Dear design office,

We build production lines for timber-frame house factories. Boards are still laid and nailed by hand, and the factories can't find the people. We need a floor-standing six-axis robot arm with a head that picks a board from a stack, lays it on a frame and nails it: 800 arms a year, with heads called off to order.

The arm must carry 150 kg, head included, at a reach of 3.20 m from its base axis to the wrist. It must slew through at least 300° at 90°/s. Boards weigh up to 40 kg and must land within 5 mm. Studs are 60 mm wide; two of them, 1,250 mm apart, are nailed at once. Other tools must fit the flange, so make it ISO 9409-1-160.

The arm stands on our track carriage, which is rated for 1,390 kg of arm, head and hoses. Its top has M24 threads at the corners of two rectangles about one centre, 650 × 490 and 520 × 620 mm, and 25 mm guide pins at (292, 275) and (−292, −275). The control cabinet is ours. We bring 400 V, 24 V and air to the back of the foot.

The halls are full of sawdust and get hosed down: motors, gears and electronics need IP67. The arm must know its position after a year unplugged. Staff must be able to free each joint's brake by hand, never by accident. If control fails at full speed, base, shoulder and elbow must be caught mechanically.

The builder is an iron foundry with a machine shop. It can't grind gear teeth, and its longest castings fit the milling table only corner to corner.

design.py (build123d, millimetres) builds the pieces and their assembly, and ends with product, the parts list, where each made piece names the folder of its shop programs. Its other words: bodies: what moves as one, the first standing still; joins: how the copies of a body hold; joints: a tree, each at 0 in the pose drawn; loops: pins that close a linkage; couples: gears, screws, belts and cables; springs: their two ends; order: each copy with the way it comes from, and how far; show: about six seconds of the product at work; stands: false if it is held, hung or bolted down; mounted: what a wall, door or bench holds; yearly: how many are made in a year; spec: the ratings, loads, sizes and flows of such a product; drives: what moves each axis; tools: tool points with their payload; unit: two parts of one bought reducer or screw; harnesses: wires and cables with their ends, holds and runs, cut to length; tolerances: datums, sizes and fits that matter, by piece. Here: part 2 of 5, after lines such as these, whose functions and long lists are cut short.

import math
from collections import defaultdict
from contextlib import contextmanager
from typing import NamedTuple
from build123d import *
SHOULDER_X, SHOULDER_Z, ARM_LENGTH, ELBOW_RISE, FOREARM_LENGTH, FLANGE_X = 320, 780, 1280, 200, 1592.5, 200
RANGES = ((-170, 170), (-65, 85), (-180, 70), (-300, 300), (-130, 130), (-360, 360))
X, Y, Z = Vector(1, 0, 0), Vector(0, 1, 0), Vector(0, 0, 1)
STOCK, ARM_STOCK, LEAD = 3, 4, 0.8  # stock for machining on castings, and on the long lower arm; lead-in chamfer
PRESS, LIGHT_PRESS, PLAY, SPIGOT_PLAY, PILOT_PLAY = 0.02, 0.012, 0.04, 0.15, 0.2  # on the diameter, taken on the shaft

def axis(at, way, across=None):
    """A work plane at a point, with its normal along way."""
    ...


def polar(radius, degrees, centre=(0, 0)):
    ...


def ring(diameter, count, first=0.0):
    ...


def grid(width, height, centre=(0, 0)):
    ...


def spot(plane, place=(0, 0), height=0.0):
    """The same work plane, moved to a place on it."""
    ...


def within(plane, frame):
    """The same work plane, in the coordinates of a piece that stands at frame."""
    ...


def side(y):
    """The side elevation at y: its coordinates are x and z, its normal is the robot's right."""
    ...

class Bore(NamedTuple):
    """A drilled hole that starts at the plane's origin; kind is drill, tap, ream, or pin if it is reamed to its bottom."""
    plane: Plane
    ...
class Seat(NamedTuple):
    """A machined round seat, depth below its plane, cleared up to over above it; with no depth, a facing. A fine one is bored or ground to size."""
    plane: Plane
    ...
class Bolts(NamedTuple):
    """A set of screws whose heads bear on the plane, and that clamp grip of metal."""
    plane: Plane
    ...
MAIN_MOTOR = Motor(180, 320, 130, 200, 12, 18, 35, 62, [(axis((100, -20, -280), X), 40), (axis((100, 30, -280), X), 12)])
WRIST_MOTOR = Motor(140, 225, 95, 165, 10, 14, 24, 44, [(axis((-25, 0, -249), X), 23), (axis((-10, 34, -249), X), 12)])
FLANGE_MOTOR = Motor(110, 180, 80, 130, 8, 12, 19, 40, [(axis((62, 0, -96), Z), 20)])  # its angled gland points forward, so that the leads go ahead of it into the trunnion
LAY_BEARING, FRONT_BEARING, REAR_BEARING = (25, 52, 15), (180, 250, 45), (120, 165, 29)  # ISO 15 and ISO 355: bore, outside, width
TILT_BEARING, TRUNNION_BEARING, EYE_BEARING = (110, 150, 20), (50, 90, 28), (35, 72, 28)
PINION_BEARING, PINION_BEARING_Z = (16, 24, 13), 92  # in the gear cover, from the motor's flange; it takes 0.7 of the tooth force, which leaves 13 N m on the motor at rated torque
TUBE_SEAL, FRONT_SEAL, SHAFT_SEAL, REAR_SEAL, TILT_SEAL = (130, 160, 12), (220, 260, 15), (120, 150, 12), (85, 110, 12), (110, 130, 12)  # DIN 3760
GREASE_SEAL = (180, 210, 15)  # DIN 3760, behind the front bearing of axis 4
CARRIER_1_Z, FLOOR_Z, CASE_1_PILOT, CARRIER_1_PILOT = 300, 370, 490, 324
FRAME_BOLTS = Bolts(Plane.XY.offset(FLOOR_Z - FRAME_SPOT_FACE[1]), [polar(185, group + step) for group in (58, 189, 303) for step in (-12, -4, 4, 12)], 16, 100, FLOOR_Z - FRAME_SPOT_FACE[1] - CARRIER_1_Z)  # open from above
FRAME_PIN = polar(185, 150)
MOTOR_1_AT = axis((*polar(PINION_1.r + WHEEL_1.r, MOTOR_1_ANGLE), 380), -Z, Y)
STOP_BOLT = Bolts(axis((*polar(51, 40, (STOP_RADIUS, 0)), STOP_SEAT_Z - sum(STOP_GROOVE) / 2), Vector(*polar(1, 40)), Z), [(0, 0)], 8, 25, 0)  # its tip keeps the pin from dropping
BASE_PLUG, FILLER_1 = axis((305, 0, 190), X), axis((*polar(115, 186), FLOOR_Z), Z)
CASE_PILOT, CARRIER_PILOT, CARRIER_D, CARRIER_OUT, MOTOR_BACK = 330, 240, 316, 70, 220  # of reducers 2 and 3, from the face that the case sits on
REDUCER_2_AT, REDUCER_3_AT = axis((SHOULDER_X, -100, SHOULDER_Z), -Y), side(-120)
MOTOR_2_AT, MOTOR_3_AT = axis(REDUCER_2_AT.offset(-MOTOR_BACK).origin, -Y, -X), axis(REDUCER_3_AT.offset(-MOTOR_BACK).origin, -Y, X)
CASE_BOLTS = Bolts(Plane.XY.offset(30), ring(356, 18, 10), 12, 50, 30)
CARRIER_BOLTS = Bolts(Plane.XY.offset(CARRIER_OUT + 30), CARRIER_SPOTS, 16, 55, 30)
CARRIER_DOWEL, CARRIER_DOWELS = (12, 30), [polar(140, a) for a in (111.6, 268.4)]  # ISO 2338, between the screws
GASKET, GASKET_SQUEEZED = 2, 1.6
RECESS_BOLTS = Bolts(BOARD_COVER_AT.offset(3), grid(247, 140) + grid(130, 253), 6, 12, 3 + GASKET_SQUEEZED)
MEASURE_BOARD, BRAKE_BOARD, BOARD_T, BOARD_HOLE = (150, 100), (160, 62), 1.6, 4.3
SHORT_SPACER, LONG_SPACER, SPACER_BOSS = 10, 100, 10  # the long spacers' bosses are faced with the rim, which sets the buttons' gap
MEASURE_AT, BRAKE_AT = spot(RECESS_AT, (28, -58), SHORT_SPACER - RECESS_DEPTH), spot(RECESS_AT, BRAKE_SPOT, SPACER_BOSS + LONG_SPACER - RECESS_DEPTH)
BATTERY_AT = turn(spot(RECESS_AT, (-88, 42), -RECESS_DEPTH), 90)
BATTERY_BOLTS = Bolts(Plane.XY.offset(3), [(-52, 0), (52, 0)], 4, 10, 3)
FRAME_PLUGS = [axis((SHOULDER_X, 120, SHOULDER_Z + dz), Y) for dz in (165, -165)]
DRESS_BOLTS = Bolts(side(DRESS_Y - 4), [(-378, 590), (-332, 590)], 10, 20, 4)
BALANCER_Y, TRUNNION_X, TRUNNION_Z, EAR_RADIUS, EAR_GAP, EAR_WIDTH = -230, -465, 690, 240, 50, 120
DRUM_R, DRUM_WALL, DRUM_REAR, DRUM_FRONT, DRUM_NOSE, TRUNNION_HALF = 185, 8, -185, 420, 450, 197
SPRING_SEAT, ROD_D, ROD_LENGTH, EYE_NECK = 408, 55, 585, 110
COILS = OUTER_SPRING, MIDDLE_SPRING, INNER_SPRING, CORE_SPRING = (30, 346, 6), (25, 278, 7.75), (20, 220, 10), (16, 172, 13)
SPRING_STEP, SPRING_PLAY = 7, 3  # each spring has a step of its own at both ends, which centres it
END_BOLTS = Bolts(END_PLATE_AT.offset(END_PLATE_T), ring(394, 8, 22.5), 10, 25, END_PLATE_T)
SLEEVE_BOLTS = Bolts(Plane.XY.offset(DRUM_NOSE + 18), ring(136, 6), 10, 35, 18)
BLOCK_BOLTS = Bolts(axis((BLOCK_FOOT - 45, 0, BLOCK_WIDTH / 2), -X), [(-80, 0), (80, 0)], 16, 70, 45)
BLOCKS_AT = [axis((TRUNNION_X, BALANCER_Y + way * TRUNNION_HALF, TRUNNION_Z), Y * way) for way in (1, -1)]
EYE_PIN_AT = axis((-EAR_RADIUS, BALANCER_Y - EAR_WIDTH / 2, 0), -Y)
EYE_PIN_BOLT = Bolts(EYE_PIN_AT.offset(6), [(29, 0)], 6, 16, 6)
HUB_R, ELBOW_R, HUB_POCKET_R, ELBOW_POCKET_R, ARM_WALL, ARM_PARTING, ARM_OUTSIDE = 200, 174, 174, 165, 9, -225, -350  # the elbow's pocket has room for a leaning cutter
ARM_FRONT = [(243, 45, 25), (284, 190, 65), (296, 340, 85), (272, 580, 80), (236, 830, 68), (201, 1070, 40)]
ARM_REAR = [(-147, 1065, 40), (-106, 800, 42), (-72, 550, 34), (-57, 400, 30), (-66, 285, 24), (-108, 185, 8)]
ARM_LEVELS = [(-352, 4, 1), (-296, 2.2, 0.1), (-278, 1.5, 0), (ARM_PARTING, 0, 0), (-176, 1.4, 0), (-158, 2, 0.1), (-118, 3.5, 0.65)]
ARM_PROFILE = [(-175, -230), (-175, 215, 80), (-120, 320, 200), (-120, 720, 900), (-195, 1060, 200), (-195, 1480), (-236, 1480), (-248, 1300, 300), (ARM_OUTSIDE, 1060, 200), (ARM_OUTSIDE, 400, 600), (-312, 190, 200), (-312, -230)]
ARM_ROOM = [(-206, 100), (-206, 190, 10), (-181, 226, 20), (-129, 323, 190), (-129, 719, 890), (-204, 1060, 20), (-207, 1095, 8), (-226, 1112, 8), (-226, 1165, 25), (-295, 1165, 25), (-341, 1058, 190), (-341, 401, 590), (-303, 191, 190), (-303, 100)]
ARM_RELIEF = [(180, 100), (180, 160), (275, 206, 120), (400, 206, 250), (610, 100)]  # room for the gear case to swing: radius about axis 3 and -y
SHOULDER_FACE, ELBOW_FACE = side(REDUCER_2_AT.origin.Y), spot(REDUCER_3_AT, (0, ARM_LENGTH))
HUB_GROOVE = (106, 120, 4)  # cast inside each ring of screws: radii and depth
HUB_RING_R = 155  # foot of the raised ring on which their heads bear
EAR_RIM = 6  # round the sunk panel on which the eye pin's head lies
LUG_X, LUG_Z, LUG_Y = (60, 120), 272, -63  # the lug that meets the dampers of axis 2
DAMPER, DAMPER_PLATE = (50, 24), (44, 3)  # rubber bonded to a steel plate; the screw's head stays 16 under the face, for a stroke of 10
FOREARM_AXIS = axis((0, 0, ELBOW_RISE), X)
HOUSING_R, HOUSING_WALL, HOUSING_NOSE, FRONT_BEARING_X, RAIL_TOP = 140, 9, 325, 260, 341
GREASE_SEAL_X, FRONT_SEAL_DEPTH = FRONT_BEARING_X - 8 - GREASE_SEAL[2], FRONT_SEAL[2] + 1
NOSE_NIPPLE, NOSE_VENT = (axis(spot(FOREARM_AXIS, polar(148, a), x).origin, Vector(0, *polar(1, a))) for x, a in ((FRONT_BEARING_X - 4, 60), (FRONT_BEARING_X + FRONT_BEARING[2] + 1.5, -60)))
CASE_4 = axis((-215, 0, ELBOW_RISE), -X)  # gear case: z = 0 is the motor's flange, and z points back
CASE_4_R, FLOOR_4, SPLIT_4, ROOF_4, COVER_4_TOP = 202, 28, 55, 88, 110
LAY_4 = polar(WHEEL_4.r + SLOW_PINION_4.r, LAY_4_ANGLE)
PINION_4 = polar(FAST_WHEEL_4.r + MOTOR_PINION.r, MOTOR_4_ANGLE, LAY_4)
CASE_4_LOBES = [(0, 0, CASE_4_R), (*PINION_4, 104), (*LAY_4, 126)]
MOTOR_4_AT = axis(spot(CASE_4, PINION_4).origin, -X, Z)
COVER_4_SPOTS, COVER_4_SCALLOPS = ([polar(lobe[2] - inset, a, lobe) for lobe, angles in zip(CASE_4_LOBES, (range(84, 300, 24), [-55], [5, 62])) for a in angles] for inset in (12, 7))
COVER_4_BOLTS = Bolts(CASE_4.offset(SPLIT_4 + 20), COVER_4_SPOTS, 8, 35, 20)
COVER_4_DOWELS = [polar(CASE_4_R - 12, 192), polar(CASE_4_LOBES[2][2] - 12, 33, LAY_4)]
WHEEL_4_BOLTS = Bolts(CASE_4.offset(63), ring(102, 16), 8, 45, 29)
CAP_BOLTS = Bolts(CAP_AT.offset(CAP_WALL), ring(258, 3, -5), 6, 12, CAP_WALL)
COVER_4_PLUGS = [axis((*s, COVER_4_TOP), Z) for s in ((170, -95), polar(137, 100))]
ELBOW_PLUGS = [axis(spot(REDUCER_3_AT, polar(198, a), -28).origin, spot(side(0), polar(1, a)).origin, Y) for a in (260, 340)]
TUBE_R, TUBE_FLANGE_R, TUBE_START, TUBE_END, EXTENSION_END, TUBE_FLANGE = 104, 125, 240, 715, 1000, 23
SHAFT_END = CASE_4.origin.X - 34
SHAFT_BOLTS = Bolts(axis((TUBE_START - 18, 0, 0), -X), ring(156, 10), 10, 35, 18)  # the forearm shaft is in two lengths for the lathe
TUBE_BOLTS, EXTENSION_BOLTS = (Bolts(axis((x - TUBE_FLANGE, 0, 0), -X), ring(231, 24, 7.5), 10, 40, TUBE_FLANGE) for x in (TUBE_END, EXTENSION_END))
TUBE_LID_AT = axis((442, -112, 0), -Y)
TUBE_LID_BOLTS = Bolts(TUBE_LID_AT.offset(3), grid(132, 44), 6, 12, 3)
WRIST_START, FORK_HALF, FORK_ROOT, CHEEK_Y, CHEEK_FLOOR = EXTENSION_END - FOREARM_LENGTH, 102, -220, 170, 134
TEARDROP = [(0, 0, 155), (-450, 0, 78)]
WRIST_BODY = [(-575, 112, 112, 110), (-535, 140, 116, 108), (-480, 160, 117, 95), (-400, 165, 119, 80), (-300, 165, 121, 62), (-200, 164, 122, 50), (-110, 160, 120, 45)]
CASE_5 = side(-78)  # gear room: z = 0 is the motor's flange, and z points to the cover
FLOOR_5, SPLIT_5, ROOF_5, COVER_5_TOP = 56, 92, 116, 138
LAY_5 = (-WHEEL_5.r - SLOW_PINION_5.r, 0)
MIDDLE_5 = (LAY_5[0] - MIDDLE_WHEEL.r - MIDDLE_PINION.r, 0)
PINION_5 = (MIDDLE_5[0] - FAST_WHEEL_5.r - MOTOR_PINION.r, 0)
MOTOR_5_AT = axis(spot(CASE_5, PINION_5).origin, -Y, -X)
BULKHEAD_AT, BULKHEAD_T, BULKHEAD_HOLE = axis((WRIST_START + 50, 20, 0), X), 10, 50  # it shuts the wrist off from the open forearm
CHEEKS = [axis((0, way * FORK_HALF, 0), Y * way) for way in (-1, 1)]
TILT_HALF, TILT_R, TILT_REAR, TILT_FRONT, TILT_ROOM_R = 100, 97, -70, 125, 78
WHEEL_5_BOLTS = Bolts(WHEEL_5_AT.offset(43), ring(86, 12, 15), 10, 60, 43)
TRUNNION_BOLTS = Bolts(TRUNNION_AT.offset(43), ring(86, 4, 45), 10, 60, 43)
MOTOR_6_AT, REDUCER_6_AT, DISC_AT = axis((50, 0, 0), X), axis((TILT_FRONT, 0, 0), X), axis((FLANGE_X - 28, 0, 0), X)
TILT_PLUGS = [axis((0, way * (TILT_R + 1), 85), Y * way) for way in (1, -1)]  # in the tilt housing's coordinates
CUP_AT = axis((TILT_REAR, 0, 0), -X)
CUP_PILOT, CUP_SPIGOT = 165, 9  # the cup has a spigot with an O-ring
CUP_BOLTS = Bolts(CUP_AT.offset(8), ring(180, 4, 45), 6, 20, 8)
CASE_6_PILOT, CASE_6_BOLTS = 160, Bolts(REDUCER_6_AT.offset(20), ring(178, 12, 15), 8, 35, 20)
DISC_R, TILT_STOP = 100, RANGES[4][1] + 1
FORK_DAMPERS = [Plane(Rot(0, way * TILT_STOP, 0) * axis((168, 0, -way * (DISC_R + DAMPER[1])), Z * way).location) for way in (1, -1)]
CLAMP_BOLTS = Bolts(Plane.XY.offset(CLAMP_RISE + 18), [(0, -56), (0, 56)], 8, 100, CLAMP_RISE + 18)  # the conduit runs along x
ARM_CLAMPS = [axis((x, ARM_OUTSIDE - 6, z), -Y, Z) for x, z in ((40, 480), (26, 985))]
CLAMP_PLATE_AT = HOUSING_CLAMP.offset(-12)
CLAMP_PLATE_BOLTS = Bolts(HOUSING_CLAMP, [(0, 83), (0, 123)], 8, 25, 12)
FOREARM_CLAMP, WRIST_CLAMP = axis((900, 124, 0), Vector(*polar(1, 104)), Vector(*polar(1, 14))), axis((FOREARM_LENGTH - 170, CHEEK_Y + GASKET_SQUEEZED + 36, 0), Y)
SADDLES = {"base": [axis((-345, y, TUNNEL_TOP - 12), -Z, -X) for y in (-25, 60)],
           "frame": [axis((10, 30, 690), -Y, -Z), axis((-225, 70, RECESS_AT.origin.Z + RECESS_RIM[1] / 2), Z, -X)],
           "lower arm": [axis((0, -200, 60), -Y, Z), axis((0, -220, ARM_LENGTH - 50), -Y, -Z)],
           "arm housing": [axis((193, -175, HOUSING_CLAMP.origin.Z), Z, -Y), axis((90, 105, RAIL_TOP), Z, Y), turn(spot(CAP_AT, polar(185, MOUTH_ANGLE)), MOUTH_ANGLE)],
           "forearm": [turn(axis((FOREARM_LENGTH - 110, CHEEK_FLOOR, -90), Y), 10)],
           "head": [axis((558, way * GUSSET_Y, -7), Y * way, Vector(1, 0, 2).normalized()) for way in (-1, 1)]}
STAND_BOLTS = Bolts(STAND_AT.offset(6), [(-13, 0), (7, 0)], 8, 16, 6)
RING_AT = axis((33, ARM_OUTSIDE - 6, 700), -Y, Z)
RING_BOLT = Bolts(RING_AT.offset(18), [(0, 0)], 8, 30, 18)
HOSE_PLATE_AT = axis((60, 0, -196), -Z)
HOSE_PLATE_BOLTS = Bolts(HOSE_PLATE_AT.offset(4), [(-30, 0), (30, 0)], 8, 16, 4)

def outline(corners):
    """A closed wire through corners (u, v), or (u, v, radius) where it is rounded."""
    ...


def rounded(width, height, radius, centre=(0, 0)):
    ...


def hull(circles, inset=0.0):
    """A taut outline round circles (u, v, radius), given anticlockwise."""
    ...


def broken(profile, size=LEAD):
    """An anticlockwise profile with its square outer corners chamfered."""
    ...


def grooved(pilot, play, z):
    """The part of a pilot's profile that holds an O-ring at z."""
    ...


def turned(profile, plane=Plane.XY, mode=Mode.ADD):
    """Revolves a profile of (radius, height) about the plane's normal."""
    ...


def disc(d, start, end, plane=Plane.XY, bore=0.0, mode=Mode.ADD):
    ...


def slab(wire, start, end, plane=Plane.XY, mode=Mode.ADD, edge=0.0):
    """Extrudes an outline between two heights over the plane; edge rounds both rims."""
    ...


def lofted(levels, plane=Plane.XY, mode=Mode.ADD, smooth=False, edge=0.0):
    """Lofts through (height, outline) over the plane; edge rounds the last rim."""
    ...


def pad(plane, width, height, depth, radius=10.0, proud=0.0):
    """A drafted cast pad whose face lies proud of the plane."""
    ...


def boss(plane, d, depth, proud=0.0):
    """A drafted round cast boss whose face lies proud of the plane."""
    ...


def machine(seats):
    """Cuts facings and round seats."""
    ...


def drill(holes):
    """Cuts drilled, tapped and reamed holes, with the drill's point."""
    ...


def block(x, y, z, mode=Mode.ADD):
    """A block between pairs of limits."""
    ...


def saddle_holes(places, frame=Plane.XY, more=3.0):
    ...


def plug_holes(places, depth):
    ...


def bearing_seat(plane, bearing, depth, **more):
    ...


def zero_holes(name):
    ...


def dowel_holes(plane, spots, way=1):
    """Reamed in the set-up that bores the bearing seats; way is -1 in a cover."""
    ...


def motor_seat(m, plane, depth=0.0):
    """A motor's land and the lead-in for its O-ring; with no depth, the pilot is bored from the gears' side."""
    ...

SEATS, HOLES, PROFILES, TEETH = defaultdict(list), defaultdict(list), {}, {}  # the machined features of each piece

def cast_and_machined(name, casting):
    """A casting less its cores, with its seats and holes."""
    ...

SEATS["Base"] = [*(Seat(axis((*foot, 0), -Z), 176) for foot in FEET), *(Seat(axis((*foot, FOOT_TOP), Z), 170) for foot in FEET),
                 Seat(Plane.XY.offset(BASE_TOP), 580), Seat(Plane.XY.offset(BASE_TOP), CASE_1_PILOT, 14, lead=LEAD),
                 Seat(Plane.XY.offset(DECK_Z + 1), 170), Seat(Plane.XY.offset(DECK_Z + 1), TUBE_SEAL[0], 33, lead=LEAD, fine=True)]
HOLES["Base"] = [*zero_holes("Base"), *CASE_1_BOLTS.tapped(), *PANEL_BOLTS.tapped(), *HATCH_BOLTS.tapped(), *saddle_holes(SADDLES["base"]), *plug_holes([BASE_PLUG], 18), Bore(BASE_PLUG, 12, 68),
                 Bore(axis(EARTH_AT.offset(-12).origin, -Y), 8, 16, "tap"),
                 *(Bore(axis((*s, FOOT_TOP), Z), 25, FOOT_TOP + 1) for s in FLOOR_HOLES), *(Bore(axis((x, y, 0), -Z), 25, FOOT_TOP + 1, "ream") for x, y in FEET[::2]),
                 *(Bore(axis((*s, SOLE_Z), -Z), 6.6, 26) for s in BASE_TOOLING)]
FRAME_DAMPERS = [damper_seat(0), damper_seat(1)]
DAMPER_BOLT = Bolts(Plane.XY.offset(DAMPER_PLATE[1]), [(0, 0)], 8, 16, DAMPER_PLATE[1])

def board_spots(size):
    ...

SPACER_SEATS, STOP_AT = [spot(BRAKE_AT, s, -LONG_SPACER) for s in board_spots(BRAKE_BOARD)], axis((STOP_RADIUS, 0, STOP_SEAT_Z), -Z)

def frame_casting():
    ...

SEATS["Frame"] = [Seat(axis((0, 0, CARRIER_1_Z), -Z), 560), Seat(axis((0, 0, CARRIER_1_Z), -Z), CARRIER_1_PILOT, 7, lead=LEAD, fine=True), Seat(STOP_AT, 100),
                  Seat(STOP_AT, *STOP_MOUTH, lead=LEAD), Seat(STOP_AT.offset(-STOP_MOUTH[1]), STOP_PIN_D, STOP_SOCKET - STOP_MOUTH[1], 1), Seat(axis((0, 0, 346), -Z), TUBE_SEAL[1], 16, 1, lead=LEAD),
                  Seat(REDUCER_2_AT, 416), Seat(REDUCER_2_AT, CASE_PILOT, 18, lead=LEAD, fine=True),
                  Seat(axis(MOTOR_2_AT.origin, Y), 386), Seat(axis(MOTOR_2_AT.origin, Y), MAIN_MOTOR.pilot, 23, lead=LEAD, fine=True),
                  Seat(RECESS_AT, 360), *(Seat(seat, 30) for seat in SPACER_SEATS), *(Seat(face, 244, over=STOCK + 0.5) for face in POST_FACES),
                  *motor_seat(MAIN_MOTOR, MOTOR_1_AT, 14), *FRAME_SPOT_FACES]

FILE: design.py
HOLES["Frame"] = [*FRAME_BOLTS.clear_from_behind(), *STOP_BOLT.tapped(), *zero_holes("Frame"), *MAIN_MOTOR.bolts.at(MOTOR_1_AT).tapped(), *MAIN_MOTOR.bolts.at(MOTOR_2_AT).tapped(),
                  *CASE_BOLTS.at(REDUCER_2_AT).tapped(), *RECESS_BOLTS.tapped(), *DRESS_BOLTS.tapped(), *BATTERY_BOLTS.at(BATTERY_AT).tapped(),
                  *(hole for place in BLOCKS_AT for hole in BLOCK_BOLTS.at(place).tapped()), *(hole for seat in FRAME_DAMPERS for hole in DAMPER_BOLT.at(seat).tapped()),
                  *(Bore(spot(MEASURE_AT, s, -SHORT_SPACER), 4, 7.5, "tap") for s in board_spots(MEASURE_BOARD)), *(Bore(seat, 4, 7.5, "tap") for seat in SPACER_SEATS),
                  *saddle_holes(SADDLES["frame"]), *STAND_BOLTS.tapped(), *plug_holes([*FRAME_PLUGS, FILLER_1], 28),
                  Bore(axis((*FRAME_PIN, CARRIER_1_Z), -Z), CARRIER_DOWEL[0], CARRIER_DOWEL[1] / 2 + 1, "pin")]


def make_frame():
    return cast_and_machined("Frame", frame_casting())


# ================================================================ lower arm
def arm_outline(inset, share):
    """The lower arm's side elevation, drawn in by inset and by a share of its bevels."""
    hub = lambda a: polar(HUB_R - inset, a)
    elbow = lambda a: polar(ELBOW_R - inset, a, (0, ARM_LENGTH))
    way = lambda a: polar(1, a + 90)
    front = [hub(-35), *((x - inset - share * bevel, z) for x, z, bevel in ARM_FRONT), elbow(7)]
    rear = [elbow(185), *((x + inset * 1.1 + share * bevel, z) for x, z, bevel in ARM_REAR), hub(143)]
    return Wire([Edge.make_three_point_arc(hub(143), hub(240), hub(-35)), Edge.make_spline(front, [way(-35), way(7)]),
                 Edge.make_three_point_arc(elbow(7), elbow(90), elbow(185)), Edge.make_spline(rear, [way(185), way(143)])])


ARM_DAMPER = axis((217, ARM_PARTING - 14, 990), X)
ARM_STRIKE = axis((-145, ARM_PARTING - 3, 1065), spot(side(0), polar(1, 188)).origin, Y)  # where the housing's damper meets the arm's back
# for the user's brackets: place, diameter and thread
ARM_BOSSES = [(axis((135, ARM_OUTSIDE - 6, 720), -Y), 32, 12), (axis((0, ARM_OUTSIDE + 22, 233), -Y), 24, 8), (axis((257, ARM_PARTING, 740), X), 36, 8)]
ARM_PAD, ARM_SEAMS = axis((125, ARM_OUTSIDE + 8, 290), -Y), (460, 580)
ARM_POCKETS = [axis((x, -302, z), -Y) for x, z in ((-146, 1050), (186, 1105))]  # the casting is clamped by them


def lower_arm_casting():
    with BuildPart() as outside:
        lofted([(-y, arm_outline(draft, share)) for y, draft, share in ARM_LEVELS], Plane.XZ)
        slab(outline(ARM_PROFILE), -400, 400, Plane.YZ, Mode.INTERSECT)
        turned(ARM_RELIEF, spot(side(0), (0, ARM_LENGTH)), Mode.SUBTRACT)
        ear = [(-EAR_RADIUS, 0, 56), (-90, 0, 104)]
        cheek = EAR_WIDTH / 2 - BALANCER_Y
        panel = lofted([(cheek, hull(ear, 14)), (cheek + EAR_RIM + 1, hull(ear, 11))], Plane.XZ, Mode.PRIVATE)
        add(lofted([(cheek - EAR_WIDTH, hull(ear, 2)), (-ARM_PARTING, hull(ear)), (cheek + EAR_RIM, hull(ear, 2.6))], Plane.XZ, Mode.PRIVATE, edge=5) - panel)
        pad(axis((sum(LUG_X) / 2, LUG_Y + 26, LUG_Z + 10), Y), LUG_X[1] - LUG_X[0] - 8, 70, 128)
        for clamp in ARM_CLAMPS:
            pad(clamp, 40, 140, 14, 16)
        for place, d, _ in ARM_BOSSES:
            boss(place, d, 16)
        boss(RING_AT, 32, 16)
        pad(ARM_PAD, 34, 64, 20, 16)
        for z in ARM_SEAMS:
            pad(axis((85, ARM_OUTSIDE - 1.5, z), -Y), 190, 4, 6, 1.5)
        for pocket in ARM_POCKETS:
            lofted([(0, rounded(48, 50, 10)), (60, rounded(58, 60, 15))], pocket, Mode.SUBTRACT)
        lofted([(-14, rounded(62, 62, 12)), (0, rounded(56, 56, 10))], ARM_DAMPER)
        for face in (SHOULDER_FACE, ELBOW_FACE):
            boss(axis(face.offset(CARRIER_OUT).origin, Y), CARRIER_D, 8, ARM_STOCK)
            disc(CARRIER_PILOT + 2 * ARM_STOCK, 0, CARRIER_OUT + 5 + ARM_STOCK, face, mode=Mode.SUBTRACT)
    with BuildPart() as room:
        lofted([(-y, arm_outline(draft + ARM_WALL * (1 + 0.6 * math.ceil(share)), share)) for y, draft, share in ARM_LEVELS], Plane.XZ)
        slab(outline(ARM_ROOM), -400, 400, Plane.YZ, Mode.INTERSECT)
        turned(ARM_RELIEF, spot(side(-ARM_WALL - 1), (0, ARM_LENGTH)), Mode.SUBTRACT)
        # ribs behind the lug and behind the place that the housing's damper strikes
        for z in (LUG_Z - 22, LUG_Z + 42):
            block((-200, 400), (-200, -100), (z - 5, z + 5), Mode.SUBTRACT)
        slab(rounded(300, 10, 2), -50, 0, ARM_STRIKE, Mode.SUBTRACT)
        for pocket in ARM_POCKETS:
            slab(rounded(72, 74, 20), -ARM_WALL, 60, pocket, Mode.SUBTRACT)
        for face, r in ((SHOULDER_FACE, HUB_POCKET_R), (ELBOW_FACE, ELBOW_POCKET_R)):
            floor, (inner, outer, depth) = CARRIER_BOLTS.plane.origin.Z, HUB_GROOVE
            rim = [(HUB_RING_R - 1, floor + ARM_STOCK), (HUB_RING_R, floor - depth, 3), (r, floor - depth, 5)]
            turned([(0, floor), (inner, floor), (inner + 1, floor - depth, 3), (outer - 1, floor - depth, 3), (outer, floor + ARM_STOCK), *rim, (r + 5, 290), (0, 290)], face)
    with BuildPart() as ear_gap:
        slab(rounded(230, 280, 20, (-215, 0)), -EAR_GAP / 2, EAR_GAP / 2, side(BALANCER_Y))
        disc(2 * HUB_R + 4, -EAR_GAP, EAR_GAP, side(BALANCER_Y), mode=Mode.SUBTRACT)
        disc(106, -EAR_GAP / 2, EAR_GAP / 2, spot(side(BALANCER_Y), (-EAR_RADIUS, 0)))
    return outside.part, [room.part, ear_gap.part]


ARM_LANDS = [axis(face.offset(CARRIER_OUT).origin, Y) for face in (SHOULDER_FACE, ELBOW_FACE)]
# The arm fits the shop's gantry only on a slant. Its screw seats and its lands, which are left 5 proud, are milled so and then ground; the carriers' spigots stand free in cast recesses:
# a dowel and a diamond pin locate each carrier, and all four holes are reamed from the solid in one jig, which sets the link's length
SEATS["Lower arm"] = [*(Seat(land, CARRIER_D + 6, over=ARM_STOCK, square=True) for land in ARM_LANDS),
                      *(Seat(CARRIER_BOLTS.at(face).plane, 2 * HUB_RING_R + 4, over=ARM_STOCK, boss=sum(HUB_GROOVE[:2])) for face in (SHOULDER_FACE, ELBOW_FACE))]
HOLES["Lower arm"] = [*CARRIER_BOLTS.at(SHOULDER_FACE).clear_from_behind(), *CARRIER_BOLTS.at(ELBOW_FACE).clear_from_behind(), Bore(EYE_PIN_AT, EYE_BEARING[0], EAR_WIDTH + 1, "ream"), *EYE_PIN_BOLT.tapped(), *DAMPER_BOLT.at(ARM_DAMPER).tapped(8),
                      *(hole for clamp in ARM_CLAMPS for hole in CLAMP_BOLTS.at(clamp).tapped(5)), *saddle_holes(SADDLES["lower arm"], more=0), *RING_BOLT.tapped(5), *zero_holes("Lower arm"),
                      *(Bore(axis(spot(face, s, CARRIER_OUT).origin, Y), CARRIER_DOWEL[0], CARRIER_DOWEL[1] / 2 + 1, "pin") for face in (SHOULDER_FACE, ELBOW_FACE) for s in CARRIER_DOWELS),
                      *(Bore(place, d, 32, "tap") for place, _, d in ARM_BOSSES), *(Bore(spot(ARM_PAD, (0, v)), 8, 32, "tap") for v in (-13, 13))]


def make_lower_arm():
    return cast_and_machined("Lower arm", lower_arm_casting())


# ================================================================ balancer
TRUNNIONS = [axis((way * TRUNNION_HALF, 0, 0), X * way) for way in (1, -1)]
LIFTING_PADS = [axis((0, DRUM_R + 16, z), Y) for z in (-100, 130)]


def balancer_drum_casting():
    with BuildPart() as outside:
        turned([(0, DRUM_REAR - STOCK), (209, DRUM_REAR - STOCK), (209, DRUM_REAR + 28, 6), (DRUM_R, DRUM_REAR + 34, 6),
                (DRUM_R, -76), (DRUM_R + 2, -72), (DRUM_R + 2, 72), (DRUM_R, 76), (DRUM_R, DRUM_FRONT - 1, 12),
                (168, DRUM_FRONT, 2), (166, DRUM_FRONT + 8, 5), (144, DRUM_FRONT + 9, 3), (142, DRUM_NOSE - 10, 7), (96, DRUM_NOSE - 8, 3), (92, DRUM_NOSE + STOCK), (0, DRUM_NOSE + STOCK)])
        for trunnion in TRUNNIONS:
            turned([(0, -30), (66, -30), (56, -5, 4), (33, -5), (31.5, TRUNNION_BEARING[2] + STOCK), (0, TRUNNION_BEARING[2] + STOCK)], trunnion)
            pad(axis(trunnion.z_dir * (DRUM_R + 1.5) + Z * 130, trunnion.z_dir), 4, 530, 5, 1.5)
        for place in LIFTING_PADS:
            pad(place, 40, 64, 20)
        for x, y in END_BOLTS.spots:  # a boss behind each screw of the end plate
            way = X * math.copysign(1, x)
            pad(axis((x, y, DRUM_REAR + 34), way).offset(10), 20, 36, min(abs(x), 80) + 10, 9)
    with BuildPart() as room:
        r = DRUM_R - DRUM_WALL
        steps = [((d + SPRING_PLAY) / 2, SPRING_SEAT + (k - low) * SPRING_STEP) for k, (_, d, _) in enumerate(COILS) for low in (1, 0)]
        turned([(0, DRUM_REAR - 70), (r, DRUM_REAR - 70), (r, SPRING_SEAT - 2 * SPRING_STEP), *steps, (47, steps[-1][1]), (47, DRUM_NOSE + 70), (0, DRUM_NOSE + 70)])
    return outside.part, [room.part]


SEATS["Balancer drum"] = [Seat(axis((0, 0, DRUM_REAR), -Z), 430), Seat(Plane.XY.offset(DRUM_NOSE), 200), Seat(Plane.XY.offset(DRUM_NOSE), 100, 29, lead=LEAD),
                          *(seat for t in TRUNNIONS for seat in (Seat(t.offset(TRUNNION_BEARING[2]), 70), Seat(t, 92, over=TRUNNION_BEARING[2] + STOCK + 1, boss=TRUNNION_BEARING[0] + PRESS)))]
DRUM_VENTS = ring(236, 3, 90)  # they vent the drum, and hold its casting on the machine
HOLES["Balancer drum"] = [*END_BOLTS.tapped(), *SLEEVE_BOLTS.tapped(), *(Bore(place, 10, 14, "tap") for place in LIFTING_PADS), *(Bore(axis((*s, DRUM_NOSE - 8), Z), 6.6, 42) for s in DRUM_VENTS)]


def make_balancer_drum():
    return cast_and_machined("Balancer drum", balancer_drum_casting())


# ================================================================ arm housing
RAIL_HOLES = [axis((x, -82, 326), -Y) for x in (-120, 90)]  # for the user's equipment
# the lug that meets the lower arm's damper, two degrees past the forward end of axis 3
ELBOW_LUG_AT = Plane(Rot(0, -RANGES[2][1] - 2, 0) * Pos(0, 0, -ARM_LENGTH) * ARM_DAMPER.offset(DAMPER[1]).location)
ELBOW_LUG = [(-18, -14, 12), (22, -14, 20), (74, 42, 20), (135, 42, 8), (135, 135, 8), (-18, 60, 14)]
# the damper that meets the lower arm's back, two degrees past the other end, and the plan of its lug
HOUSING_DAMPER = Plane(Rot(0, 2 - RANGES[2][0], 0) * Pos(0, 0, -ARM_LENGTH) * axis(ARM_STRIKE.offset(DAMPER[1]).origin, -ARM_STRIKE.z_dir, Y).location)
DAMPER_LUG = [(-30, 0, 6), (-30, 22, 8), (94, 90, 6), (94, 0, 6)]


def arm_housing_casting():
    with BuildPart() as outside:
        turned([(0, -225), (188, -225), (184, -204), (HOUSING_R, -180, 50), (HOUSING_R, 205, 60), (148, 240, 30), (148, HOUSING_NOSE + STOCK, 6), (0, HOUSING_NOSE + STOCK)], FOREARM_AXIS)
        lofted([(SPLIT_4 + STOCK, hull(CASE_4_LOBES)), (2, hull(CASE_4_LOBES, 2))], CASE_4, edge=9)
        pad(axis(MOTOR_4_AT.origin, X), 142, 142, 10, 18, STOCK)
        turned([(0, STOCK), (192, STOCK), (194, -25), (197, -26), (197.5, -42, 16), (128, -135, 60), (120, -MOTOR_BACK - STOCK, 5), (0, -MOTOR_BACK - STOCK)], REDUCER_3_AT)
        slab(hull([(0, 0, 118), (262, 128, 48)]), -58, 84, Plane.XZ, edge=20)
        slab(rounded(270, 164, 14, (-15, 0)), 270, RAIL_TOP, edge=3)
        pad(spot(CLAMP_PLATE_AT, (0, 103)), 40, 60, 50, 12)
        slab(rounded(156, 156, 6), STOCK, 50, axis(MOTOR_4_AT.origin, X), Mode.SUBTRACT)
        pad(HOSE_PLATE_AT, 90, 36, 85, 12)
        slab(outline(ELBOW_LUG), 0, 36, ELBOW_LUG_AT, edge=5)
        slab(outline(DAMPER_LUG), -28, 28, axis(HOUSING_DAMPER.origin, HOUSING_DAMPER.y_dir, Y), edge=3)
        slab(rounded(90, 70, 12, (160, 112)), 30, 114, Plane.XZ, edge=8)
        for plug in ELBOW_PLUGS:
            boss(plug, 36, 20)
        disc(2 * 197, STOCK, 60, REDUCER_3_AT, mode=Mode.SUBTRACT)
    with BuildPart() as room:
        turned([(0, -300), (72, -300), (72, -198), (94, -198, 4), (100, -229, 8), (HOUSING_R - HOUSING_WALL, -229, 12), (HOUSING_R - HOUSING_WALL, GREASE_SEAL_X - 7, 10),
                *((96, GREASE_SEAL_X + x) for x in (-6, STOCK)), *((GREASE_SEAL[1] / 2 - STOCK, x + STOCK) for x in (GREASE_SEAL_X, GREASE_SEAL_X + GREASE_SEAL[2])),
                (113, GREASE_SEAL_X + GREASE_SEAL[2] + STOCK), (113, FRONT_BEARING_X + STOCK), (FRONT_BEARING[1] / 2 - STOCK, FRONT_BEARING_X + STOCK),
                (FRONT_BEARING[1] / 2 - STOCK, HOUSING_NOSE + 60), (0, HOUSING_NOSE + 60)], FOREARM_AXIS)
        turned([(0, -50), (172, -50), (116, -132, 60), (110, 22 - MOTOR_BACK, 10), (0, 22 - MOTOR_BACK)], REDUCER_3_AT)
        slab(hull([(0, 0, 104), (200, 108, 26)]), -46, 72, Plane.XZ, edge=12)
        turned([(0, 40), (208, 40), (208, -36, 10), (170, -53, 10), (73, -53, 8), (73, 20 - MOTOR_BACK), (132, 14 - MOTOR_BACK, 10), (132, -MOTOR_BACK - 50), (0, -MOTOR_BACK - 50)], REDUCER_3_AT, Mode.SUBTRACT)
        lofted([(SPLIT_4 + 60, hull(CASE_4_LOBES, 23)), (FLOOR_4, hull(CASE_4_LOBES, 24))], CASE_4, edge=2)
        disc(WRIST_MOTOR.pilot - 2 * STOCK, -20, 40, MOTOR_4_AT)
    with BuildPart() as oil_room:
        turned([(0, 50), (CASE_PILOT / 2 - STOCK, 50), (CASE_PILOT / 2 - STOCK, -43, 3), (62, -43), (62, -MOTOR_BACK - 50), (0, -MOTOR_BACK - 50)], REDUCER_3_AT)
    return outside.part, [room.part, oil_room.part]


def lay_seats(plane, shafts, way=1):
    """The blind M6 seats of the layshafts' bearings, relieved under the inner ring; way is -1 in a cover. Seat and journal take 0.02 of a C3 clearance of 0.035 to 0.06."""
    mouths = [axis(spot(plane, shaft).origin, plane.z_dir * way) for shaft in shafts]
    return [seat for mouth in mouths for seat in (Seat(mouth, LAY_BEARING[1] - LIGHT_PRESS, LAY_BEARING[2], 1, lead=0.5, fine=True), Seat(mouth.offset(-LAY_BEARING[2]), 44, 1.5, 0.5))]


def pinion_seat(place, mouth):
    """The N6 seat of a motor pinion's outer bearing in a cover, bored in one set-up with the dowel holes."""
    return Seat(axis((*place, mouth), -Z), PINION_BEARING[1] - PRESS, PINION_BEARING_Z + PINION_BEARING[2] - mouth, 1, lead=0.5, fine=True)


NOSE, REAR_BEARING_AT = FOREARM_AXIS.offset(HOUSING_NOSE), CASE_4.offset(FLOOR_4 - REAR_BEARING[2])  # the rear bearing runs in the gears' oil, the front one in grease

SEATS["Arm housing"] = [Seat(REDUCER_3_AT, 394), Seat(REDUCER_3_AT, CASE_PILOT, 18, lead=LEAD, fine=True), Seat(axis(MOTOR_3_AT.origin, Y), 244, over=30), Seat(axis(MOTOR_3_AT.origin, Y), MAIN_MOTOR.pilot, 14, lead=LEAD, fine=True),
                        Seat(NOSE, 310), Seat(NOSE, FRONT_SEAL[1], FRONT_SEAL_DEPTH, lead=LEAD), bearing_seat(NOSE.offset(-FRONT_SEAL_DEPTH), FRONT_BEARING, HOUSING_NOSE - FRONT_BEARING_X - FRONT_SEAL_DEPTH, lead=LEAD),
                        Seat(FOREARM_AXIS.offset(FRONT_BEARING_X), 232, FRONT_BEARING_X - GREASE_SEAL_X - GREASE_SEAL[2], 1), Seat(FOREARM_AXIS.offset(GREASE_SEAL_X + GREASE_SEAL[2]), *GREASE_SEAL[1:], 1, lead=LEAD),
                        Seat(spot(CASE_4, (60, 0), SPLIT_4), 570), bearing_seat(CASE_4.offset(FLOOR_4), REAR_BEARING, REAR_BEARING[2], over=1, lead=LEAD),
                        Seat(REAR_BEARING_AT, SHAFT_SEAL[1], SHAFT_SEAL[2] + 1, 0.5, lead=0.5),
                        *lay_seats(CASE_4.offset(FLOOR_4), [LAY_4]), Seat(spot(CASE_4, PINION_4, FLOOR_4), WRIST_MOTOR.pilot, FLOOR_4 + STOCK + 1, 1, fine=True), *motor_seat(WRIST_MOTOR, MOTOR_4_AT)]
HOLES["Arm housing"] = [*CASE_BOLTS.at(REDUCER_3_AT).tapped(), *MAIN_MOTOR.bolts.at(MOTOR_3_AT).tapped(), *WRIST_MOTOR.bolts.at(MOTOR_4_AT).tapped(), *COVER_4_BOLTS.tapped(),
                        *CLAMP_PLATE_BOLTS.tapped(), *HOSE_PLATE_BOLTS.tapped(), *(Bore(place, 12, 18, "tap") for place in RAIL_HOLES), *saddle_holes(SADDLES["arm housing"][1:2]),
                        *plug_holes(ELBOW_PLUGS, 15), *(Bore(plug, 12, 42) for plug in ELBOW_PLUGS), *DAMPER_BOLT.at(HOUSING_DAMPER).tapped(), *dowel_holes(CASE_4.offset(SPLIT_4), COVER_4_DOWELS), *zero_holes("Arm housing"),
                        Bore(NOSE_NIPPLE, 6, 8, "tap"), Bore(NOSE_NIPPLE, 4, 34), Bore(NOSE_VENT, 8, 10, "tap"), Bore(NOSE_VENT, 3, 25)]


def make_arm_housing():
    return cast_and_machined("Arm housing", arm_housing_casting())


COVER_4_INSETS = [(SPLIT_4 - STOCK, 0), (SPLIT_4 + 30, 3), (SPLIT_4 + 43, 12), (COVER_4_TOP, 48)]  # height, and inset from the case's outline


def gear_cover_casting():
    with BuildPart() as outside:
        lofted([(z, hull(CASE_4_LOBES, inset)) for z, inset in COVER_4_INSETS])
    with BuildPart() as room:
        lofted([(SPLIT_4 - 30, hull(CASE_4_LOBES, 24)), (SPLIT_4 - STOCK, hull(CASE_4_LOBES, 23)), (ROOF_4, hull(CASE_4_LOBES, 25))], edge=2)
        turned([(0, 80), (140, 80), (128, 98, 5), (0, 98)])
    return outside.part, [room.part]


SEATS["Gear cover"] = [Seat(axis((60, 0, SPLIT_4), -Z), 570), *lay_seats(Plane.XY.offset(ROOF_4), [LAY_4], -1), pinion_seat(PINION_4, ROOF_4),
                       Seat(axis((0, 0, 98), -Z), REAR_SEAL[1], 13, 1, lead=0.5), *COVER_4_BOLTS._replace(spots=COVER_4_SCALLOPS).within(CASE_4).sunk(35, 26)]
HOLES["Gear cover"] = [*COVER_4_BOLTS.within(CASE_4).clear_from_behind(), *CAP_BOLTS.within(CASE_4).tapped(), *saddle_holes(SADDLES["arm housing"][2:], CASE_4, 0), *plug_holes(COVER_4_PLUGS, 28),
                       *dowel_holes(Plane.XY.offset(SPLIT_4), COVER_4_DOWELS, -1)]


def make_gear_cover():
    return cast_and_machined("Gear cover", gear_cover_casting())


# ================================================================ forearm: z runs along axis 4, from axis 3
ALONG_FOREARM = Plane.YZ
TUBE_PILOT, TUBE_BORE = 200, 190
TUBE_BOSSES = [(axis((-TUBE_R - 2, 0, 620), -X), 40, 8), (axis((0, -TUBE_R - 2, 535), -Y), 26, 6)]  # face, diameter and depth
GREASE_TRACK = GREASE_SEAL[0] - SPIGOT_PLAY  # h11; the bearing passes over it without touching


def forearm_shaft_casting():
    with BuildPart() as outside:
        turned([(0, SHAFT_END - 2.5), (64, SHAFT_END - 2.5), (64, TUBE_START - 22), (91, TUBE_START - 20), (91, TUBE_START + 2.5), (0, TUBE_START + 2.5)])
    with BuildPart() as room:
        turned([(0, SHAFT_END - 50), (39, SHAFT_END - 50), (39, SHAFT_END + 45, 20), (53, SHAFT_END + 75, 20), (53, TUBE_START + 50), (0, TUBE_START + 50)])
    return outside.part, [room.part]


def forearm_tube_casting():
    with BuildPart() as outside:
        turned([(0, TUBE_START - 6), (93, TUBE_START - 6), (93, 302), (113, 303), (113, 338, 3), (TUBE_R + 3, 352, 20), (TUBE_R, 560, 200), (TUBE_R, TUBE_END - TUBE_FLANGE - STOCK),
                (TUBE_FLANGE_R + 2, TUBE_END - TUBE_FLANGE - 2), (TUBE_FLANGE_R + 2, TUBE_END + 2), (0, TUBE_END + 2)])
        pad(within(TUBE_LID_AT, ALONG_FOREARM), 156, 96, 26, 22)
        for place, d, depth in TUBE_BOSSES:
            boss(place, d, depth)
    with BuildPart() as room:
        turned([(0, TUBE_START - 60), (53, TUBE_START - 60), (53, 272), (78, 274, 10), (78, 306, 10), (TUBE_BORE / 2, 325, 20), (TUBE_BORE / 2, TUBE_END + 60), (0, TUBE_END + 60)])
        slab(rounded(70, 110, 20), -40, 30, axis((-112, 0, TUBE_LID_AT.origin.X), -X))
        slab(rounded(76, 190, 34), -50, 30, axis((112, 0, 480), X))  # where the hoses leave
    return outside.part, [room.part]


def extension_casting():
    with BuildPart() as outside:
        turned([(0, TUBE_END - 6), (TUBE_FLANGE_R + 2, TUBE_END - 6), (TUBE_FLANGE_R + 2, TUBE_END + 42), (TUBE_R, TUBE_END + 76, 30), (TUBE_R, EXTENSION_END - TUBE_FLANGE - STOCK),
                (TUBE_FLANGE_R + 2, EXTENSION_END - TUBE_FLANGE - 2), (TUBE_FLANGE_R + 2, EXTENSION_END + 2), (0, EXTENSION_END + 2)])
        seat = Plane(ALONG_FOREARM.location.inverse() * FOREARM_CLAMP.location)
        pad(axis(seat.origin, X, Z), 32, 132, 50, 12, 6)
        machine([Seat(seat, 150, over=15)])
    with BuildPart() as room:
        disc(TUBE_BORE, TUBE_END - 60, EXTENSION_END + 60)
    return outside.part, [room.part]


def flange_end(end):
    """What the lathe leaves of a bolted flange: the seat of the heads, the rim, the face and the pilot recess."""
    return [(140, end - TUBE_FLANGE - 4), (TUBE_R + 1, end - TUBE_FLANGE - 4), (TUBE_R + 1, end - TUBE_FLANGE), (TUBE_FLANGE_R, end - TUBE_FLANGE), (TUBE_FLANGE_R, end - LEAD), (TUBE_FLANGE_R - LEAD, end),
            (TUBE_PILOT / 2 + LEAD, end), (TUBE_PILOT / 2, end - LEAD), (TUBE_PILOT / 2, end - 5), (30, end - 5)]


def spigot(d, start, length):
    return [(30, start), (d / 2 - LEAD, start), (d / 2, start + LEAD), (d / 2, start + length)]


PROFILES["Forearm shaft"] = [*spigot(REAR_BEARING[0] + PRESS, SHAFT_END, 52), (100, SHAFT_END + 52), (100, TUBE_START - 22), (66, TUBE_START - 22), (66, TUBE_START - 18), (88, TUBE_START - 18), (88, TUBE_START - LEAD),
                             (88 - LEAD, TUBE_START), (62 + LEAD, TUBE_START), (62, TUBE_START - LEAD), (62, TUBE_START - 5), (30, TUBE_START - 5)]
PROFILES["Forearm tube"] = [*spigot(124 - PLAY, TUBE_START - 4, 4), (GREASE_TRACK / 2 - 1.2, TUBE_START), (GREASE_TRACK / 2, TUBE_START + 4), (GREASE_TRACK / 2, FRONT_BEARING_X - 4),
                            *((FRONT_BEARING[0] / 2 + PRESS, x) for x in (FRONT_BEARING_X - 3, 305)), *spigot(FRONT_SEAL[0], 305, 50)[1:], (140, 355), *flange_end(TUBE_END)]
PROFILES["Extension"] = [*spigot(TUBE_PILOT - PILOT_PLAY, TUBE_END - 4, 4), *spigot(2 * TUBE_FLANGE_R, TUBE_END, 50)[1:], (140, TUBE_END + 50), (150, TUBE_END + 60), (150, EXTENSION_END - 40), *flange_end(EXTENSION_END)]
WHEEL_4_AT = axis((CASE_4.origin.X, 0, 0), -X)
HOLES["Forearm shaft"] = [*SHAFT_BOLTS.within(ALONG_FOREARM).clear_from_behind(), *WHEEL_4_BOLTS.within(CASE_4).at(WHEEL_4_AT).within(ALONG_FOREARM).tapped()]
HOLES["Forearm tube"] = [*SHAFT_BOLTS.within(ALONG_FOREARM).tapped(), *TUBE_BOLTS.within(ALONG_FOREARM).clear_from_behind(), *TUBE_LID_BOLTS.within(ALONG_FOREARM).tapped(), *zero_holes("Forearm tube")]
HOLES["Extension"] = [*TUBE_BOLTS.within(ALONG_FOREARM).tapped(), *EXTENSION_BOLTS.within(ALONG_FOREARM).clear_from_behind(), *CLAMP_BOLTS.at(FOREARM_CLAMP).within(ALONG_FOREARM).tapped()]


def cast_and_turned(name, casting):
    """A casting less its cores, turned to its profile, with its seats and holes."""
    outside, cores = casting
    with BuildPart() as piece:
        add(outside)
        for core in cores:
            add(core, mode=Mode.SUBTRACT)
        turned(PROFILES[name], mode=Mode.INTERSECT)
        machine(SEATS[name])
        drill(HOLES[name])
    return piece.part


def make_forearm_shaft():
    return cast_and_turned("Forearm shaft", forearm_shaft_casting())


def make_forearm_tube():
    return cast_and_turned("Forearm tube", forearm_tube_casting())


def make_extension():
    return cast_and_turned("Extension", extension_casting())


# ================================================================ wrist
def round_teardrop(inset, nose_angles, flank_places):
    """Places inside the rim of a cheek, mirrored about its middle line."""
    (_, _, large), (tail, _, small) = TEARDROP
    lean = math.asin((large - small) / -tail)
    half = [polar(large - inset, a) for a in nose_angles] + [(x, (large - inset) / math.cos(lean) + x * math.tan(lean)) for x in flank_places]
    return half + [(x, -z) for x, z in half]


COVER_5_BOLTS = Bolts(CASE_5.offset(SPLIT_5 + 16), round_teardrop(13, (10, 32, 56, 70), (-15, -70, -110, -150, -230, -310, -375, -420, -460)) + [polar(65, a, TEARDROP[1]) for a in (150, 210)], 8, 30, 16)
COVER_5_DOWELS = [polar(TEARDROP[0][2] - 13, 0), polar(TEARDROP[1][2] - 13, 180, TEARDROP[1])]
CABLE_SIDE = axis((0, CHEEK_Y, 0), Y)
CABLE_COVER_AT = CABLE_SIDE.offset(GASKET_SQUEEZED)
CABLE_COVER_BOLTS = Bolts(CABLE_COVER_AT.offset(10), round_teardrop(9, (35,), (-30, -220, -460)), 6, 25, 10 + GASKET_SQUEEZED)
WRIST_NECK = axis((WRIST_START, 0, 0), -X)


def fork_scoops(wall):
    """Hollows the root's edges, where the tool passes at the ends of axis 5."""
    for seat in FORK_DAMPERS:
        disc(2 * (DISC_R + 8 + wall), FLANGE_X, 2 * FLANGE_X, axis((0, 0, 0), seat.x_dir, Y), mode=Mode.SUBTRACT)


def wrist_fork_casting():
    body = lambda wall, rows: [(x, rounded(2 * (y - wall), 2 * (z - wall), r - wall)) for x, y, z, r in rows]
    with BuildPart() as outside:
        lofted(body(0, WRIST_BODY), Plane.YZ, smooth=True)
        turned([(0, 7), (TUBE_FLANGE_R, 6), (TUBE_FLANGE_R, -42, 20), (100, -75), (0, -75)], WRIST_NECK)
        for cheek in CHEEKS:
            top = CHEEK_Y - FORK_HALF
            lofted([(top + STOCK, hull(TEARDROP)), (20, hull(TEARDROP)), (4, hull(TEARDROP, 5)), (-12, hull(TEARDROP, 22))], cheek)
        pad(axis((124, FORK_HALF - 6, 0), -Y), 44, 80, 14)
        fork_scoops(0)
    with BuildPart() as gap:
        slab(outline([(200, FORK_HALF), (FORK_ROOT, FORK_HALF, 62), (FORK_ROOT, -FORK_HALF, 62), (200, -FORK_HALF)]), -180, 180)
        wedge = [spot(seat, (u, 0)).origin for seat, ends in zip(FORK_DAMPERS, ((40, -32), (-32, 40))) for u in ends]
        slab(outline([(p.X, p.Z, 4) for p in wedge]), -28, 28, Plane.XZ, Mode.SUBTRACT)
        lofted([(-8, rounded(40, 76, 8)), (2, rounded(32, 64, 6))], axis((124, FORK_HALF, 0), -Y), Mode.SUBTRACT)
    with BuildPart() as room:
        lofted(body(10, WRIST_BODY), Plane.YZ, smooth=True)
        block((BULKHEAD_AT.origin.X, FORK_ROOT - 11), (CASE_5.origin.Y - 2, 125), (-150, 150), Mode.INTERSECT)
        lofted([(-10, rounded(146, 146, 20)), (STOCK, rounded(142, 142, 18))], axis(MOTOR_5_AT.origin, Y), Mode.SUBTRACT)
        fork_scoops(10)
        neck = WRIST_START - BULKHEAD_AT.origin.X + BULKHEAD_T
        turned([(0, 60), (TUBE_BORE / 2, 60), (TUBE_BORE / 2, neck, 8), (0, neck)], WRIST_NECK)
        disc(BULKHEAD_HOLE - 2 * STOCK, -BULKHEAD_T - 5, 5, BULKHEAD_AT)
        lofted([(50, hull(TEARDROP, 17)), (CHEEK_FLOOR - CHEEK_Y, hull(TEARDROP, 19))], CABLE_SIDE, edge=5)
        slab(rounded(150, 146, 18, (PINION_5[0], 0)), -70, 10, CABLE_SIDE)
        slab(hull([(-410, 0, 56), (-452, 0, 50)]), -70, 10, CABLE_SIDE)  # for the cables, and a hand
    with BuildPart() as gear_room:
        lofted([(SPLIT_5 + 50, hull(TEARDROP, 24)), (FLOOR_5, hull(TEARDROP, 26))], CASE_5, edge=3)
        slab(hull([(-372, 0, 60), (-450, 0, 46)]), 29, FLOOR_5 + 5, CASE_5, edge=6)
    return outside.part, [gap.part, room.part, gear_room.part]


WRIST_CENTRE = axis((FOREARM_LENGTH, 0, 0), Z)
SEATS["Wrist fork"] = [Seat(WRIST_NECK.offset(4), 260), Seat(WRIST_NECK, 284, over=5, boss=TUBE_PILOT - PILOT_PLAY), Seat(axis(BULKHEAD_AT.offset(-BULKHEAD_T).origin, -X), BULKHEAD_HOLE, BULKHEAD_T + 1, 1),
                       *(seat for cheek in CHEEKS for seat in (Seat(spot(cheek, (-186, 0), CHEEK_Y - FORK_HALF), 700), bearing_seat(cheek.offset(CHEEK_FLOOR - FORK_HALF), TILT_BEARING, TILT_BEARING[2], over=1, lead=LEAD), Seat(cheek.offset(12), TILT_SEAL[1], 13, 1, lead=0.5))),
                       *lay_seats(CASE_5.offset(FLOOR_5), [MIDDLE_5, LAY_5]), Seat(spot(CASE_5, PINION_5, FLOOR_5), WRIST_MOTOR.pilot, FLOOR_5 + STOCK + 1, 1, fine=True), *motor_seat(WRIST_MOTOR, MOTOR_5_AT)]
# holes in line through root and bulkhead hold the casting on the machine, and are plugged afterwards
FORK_TOOLING = [Bore(axis((x, *s), way), 8, 15, "tap") for x, way in ((FORK_ROOT, X), (BULKHEAD_AT.origin.X - BULKHEAD_T, -X)) for s in grid(72, 70)]
HOLES["Wrist fork"] = [*FORK_TOOLING, *EXTENSION_BOLTS.within(WRIST_CENTRE).tapped(), *COVER_5_BOLTS.tapped(), *CABLE_COVER_BOLTS.tapped(), *WRIST_MOTOR.bolts.at(MOTOR_5_AT).tapped(),
                       *saddle_holes(SADDLES["forearm"], WRIST_CENTRE), *(hole for seat in FORK_DAMPERS for hole in DAMPER_BOLT.at(seat).tapped()), *dowel_holes(CASE_5.offset(SPLIT_5), COVER_5_DOWELS), *zero_holes("Wrist fork")]


def make_wrist_fork():
    return cast_and_machined("Wrist fork", wrist_fork_casting())


COVER_5_INSETS = [(SPLIT_5 - STOCK, 0), (SPLIT_5 + 17, 1.5), (SPLIT_5 + 29, 10), (SPLIT_5 + 41, 30), (COVER_5_TOP, 46)]  # height, and inset from the cheek's outline
COVER_5_MARKS, COVER_5_PIN_HOLES = [(0, 78), (-225, 42), (-365, 34)], [(-225, 26), (-225, -26), (-390, 0), (-340, 0)]
COVER_5_BOSSES = [axis((-105, z, COVER_5_TOP), Z) for z in (-45, 45)]
COVER_5_JACKS = COVER_5_BOLTS._replace(spots=round_teardrop(13, (44,), ())).within(CASE_5)  # threads that lift the cover off its dowels
WRIST_PLUGS = [axis((-315, 40, COVER_5_TOP), Z), axis((-52, -104, COVER_5_TOP - 8), Z)]


def wrist_cover_casting():
    with BuildPart() as outside:
        lofted([(z, hull(TEARDROP, inset)) for z, inset in COVER_5_INSETS])
        for x, r in COVER_5_MARKS:
            turned([(0, -2), (r - 2, -2), (r + 1, 1), (0, 1)], axis((x, 0, COVER_5_TOP), Z), Mode.SUBTRACT)
        boss(axis((COVER_5_MARKS[1][0], 0, COVER_5_TOP), Z), 26, 3)
        for place in COVER_5_BOSSES:  # flush, in a sunk ring, so that the cover lies on the vacuum table
            turned([(11.5, -3), (17, -3), (20, 1), (10.5, 1)], place, Mode.SUBTRACT)
    with BuildPart() as room:
        lofted([(SPLIT_5 - 30, hull(TEARDROP, 26)), (SPLIT_5 - STOCK, hull(TEARDROP, 25)), (ROOF_5, hull(TEARDROP, 27))], edge=3)
        turned([(0, SPLIT_5 - STOCK), (21, SPLIT_5 - STOCK), (24, ROOF_5 + 1), (0, ROOF_5 + 1)], spot(Plane.XY, PINION_5), Mode.SUBTRACT)  # boss of the pinion's bearing
    return outside.part, [room.part]


SEATS["Wrist cover"] = [Seat(axis((-186, 0, SPLIT_5), -Z), 700), *lay_seats(Plane.XY.offset(ROOF_5), [MIDDLE_5, LAY_5], -1), Seat(axis((*PINION_5, SPLIT_5), -Z), 56), pinion_seat(PINION_5, SPLIT_5),
                        *COVER_5_BOLTS.within(CASE_5).sunk(28, 17), *COVER_5_JACKS.sunk(28, 14), Seat(WRIST_PLUGS[1].offset(8), 33, 8, 1)]
HOLES["Wrist cover"] = [*COVER_5_BOLTS.within(CASE_5).clear_from_behind(), *plug_holes(WRIST_PLUGS[:1], 28), *plug_holes(WRIST_PLUGS[1:], 18), *(Bore(place, 8, 12, "tap") for place in COVER_5_BOSSES),
                        *(Bore(spot(COVER_5_JACKS.plane, s), 8, COVER_5_JACKS.grip + 3, "tap") for s in COVER_5_JACKS.spots), *(Bore(axis((*s, COVER_5_TOP - 2), Z), 6, 6) for s in COVER_5_PIN_HOLES),
                        *dowel_holes(Plane.XY.offset(SPLIT_5), COVER_5_DOWELS, -1)]


def make_wrist_cover():
    return cast_and_machined("Wrist cover", wrist_cover_casting())


CABLE_COVER_INSETS = [(-STOCK, 0), (14, 1.5), (28, 12), (36, 34)]


def cable_cover_casting():
    with BuildPart() as outside:
        lofted([(z, hull(TEARDROP, inset)) for z, inset in CABLE_COVER_INSETS])
    with BuildPart() as room:
        lofted([(-30, hull(TEARDROP, 19)), (-STOCK, hull(TEARDROP, 18)), (20, hull(TEARDROP, 20)), (26, hull(TEARDROP, 26)), (29, hull(TEARDROP, 38))])
        for _, v in CLAMP_BOLTS.spots:
            turned([(0, 14), (11, 14), (13, 32), (0, 32)], axis((WRIST_CLAMP.origin.X - FOREARM_LENGTH, v, 0), Z), Mode.SUBTRACT)
    return outside.part, [room.part]


SEATS["Cable cover"] = [Seat(axis((-186, 0, 0), -Z), 700), *CABLE_COVER_BOLTS.within(CABLE_COVER_AT).sunk(24, 13)]
HOLES["Cable cover"] = [*CABLE_COVER_BOLTS.within(CABLE_COVER_AT).clear_from_behind(), *CLAMP_BOLTS.at(WRIST_CLAMP).within(WRIST_CENTRE).within(CABLE_COVER_AT).tapped()]


def make_cable_cover():
    return cast_and_machined("Cable cover", cable_cover_casting())


def tilt_housing_casting():
    """z runs along axis 6, and x along axis 5."""
    with BuildPart() as outside:
        turned([(0, TILT_REAR - 2), (TILT_R, TILT_REAR - 2), (TILT_R, TILT_REAR + 22, 10), (89, TILT_REAR + 36, 10), (89, 70, 10), (TILT_R, 88, 10), (TILT_R, TILT_FRONT + 2), (0, TILT_FRONT + 2)])
        for way in (1, -1):
            turned([(0, -45), (66, -45), (63, STOCK), (0, STOCK)], axis((way * TILT_HALF, 0, 0), X * way))
        for plug in TILT_PLUGS:
            boss(plug, 32, 12)
    with BuildPart() as room:
        turned([(0, TILT_REAR - 50), (TILT_ROOM_R - STOCK, TILT_REAR - 50), (TILT_ROOM_R - STOCK, 47), (37, 47), (37, 74), (74, 74, 8), (77, TILT_FRONT + 50), (0, TILT_FRONT + 50)])
    return outside.part, [room.part]


PROFILES["Tilt housing"] = broken([*((r, TILT_REAR + CUP_SPIGOT + 1) for r in (TILT_ROOM_R, CUP_PILOT / 2)), (CUP_PILOT / 2, TILT_REAR + 2), (CUP_PILOT / 2 + LEAD, TILT_REAR),
                                   (130, TILT_REAR), (130, TILT_FRONT), (CASE_6_PILOT / 2, TILT_FRONT), (CASE_6_PILOT / 2, 90), (FLANGE_MOTOR.pilot / 2, 90), (FLANGE_MOTOR.pilot / 2, MOTOR_6_AT.origin.X), (TILT_ROOM_R, MOTOR_6_AT.origin.X)])
SEATS["Tilt housing"] = [seat for way in (1, -1) for seat in (Seat(axis((way * TILT_HALF, 0, 0), X * way), 134), Seat(axis((way * TILT_HALF, 0, 0), X * way), TILT_BEARING[0] + 0.08, 4, lead=0.5, fine=True))]
SEATS["Tilt housing"] += [Seat(axis((TILT_HALF - 4, 0, 0), X), 60, 27, 1)]  # for the leads of motor 6
HOLES["Tilt housing"] = [hole for bolts, more in ((WHEEL_5_BOLTS, 20), (TRUNNION_BOLTS, 20), (CUP_BOLTS, 0), (CASE_6_BOLTS, 1), (FLANGE_MOTOR.bolts.at(MOTOR_6_AT), 0)) for hole in bolts.within(ALONG_FOREARM).tapped(more)]
HOLES["Tilt housing"] += plug_holes(TILT_PLUGS, 28) + zero_holes("Tilt housing")


def make_tilt_housing():
    return cast_and_turned("Tilt housing", tilt_housing_casting())


def motor_cup_casting():
    with BuildPart() as outside:
        turned([(0, -CUP_SPIGOT - 2), (CUP_PILOT / 2 + 2, -CUP_SPIGOT - 2), (CUP_PILOT / 2 + 2.5, -2), (TILT_R + 2, -2), (TILT_R + 1.6, 8), (83, 8, 1), (80, 76, 22), (0, 76)])
    with BuildPart() as room:
        turned([(0, -30), (76, -30), (77, -2), (74, 70, 16), (0, 70)])
    return outside.part, [room.part]


CUP_GROOVE = grooved(CUP_PILOT, SPIGOT_PLAY, -CUP_SPIGOT / 2)
PROFILES["Motor cup"] = [(0, -CUP_SPIGOT), *spigot(CUP_PILOT - SPIGOT_PLAY, -CUP_SPIGOT, 0)[1:3], *CUP_GROOVE, (CUP_GROOVE[0][0], 0), *spigot(2 * TILT_R, 0, 90)[1:], (0, 90)]
HOLES["Motor cup"] = CUP_BOLTS.within(CUP_AT).clear_from_behind()


def make_motor_cup():
    return cast_and_turned("Motor cup", motor_cup_casting())


def piston_casting():
    steps = [((d - SPRING_PLAY - high) / 2 - wire, (k + high) * SPRING_STEP) for k, (wire, d, _) in enumerate(COILS) for high in (0, 1)]
    with BuildPart() as outside:
        turned([(0, 0), (26, 0), (32, -24), (54, -24, 2), (57, -2, 6), (112, -4, 10), (142, -14, 10), (171, -14), (171.5, 0), *steps, (44, steps[-1][1], 2), (42, 33), (0, 33)])
    return outside.part, []
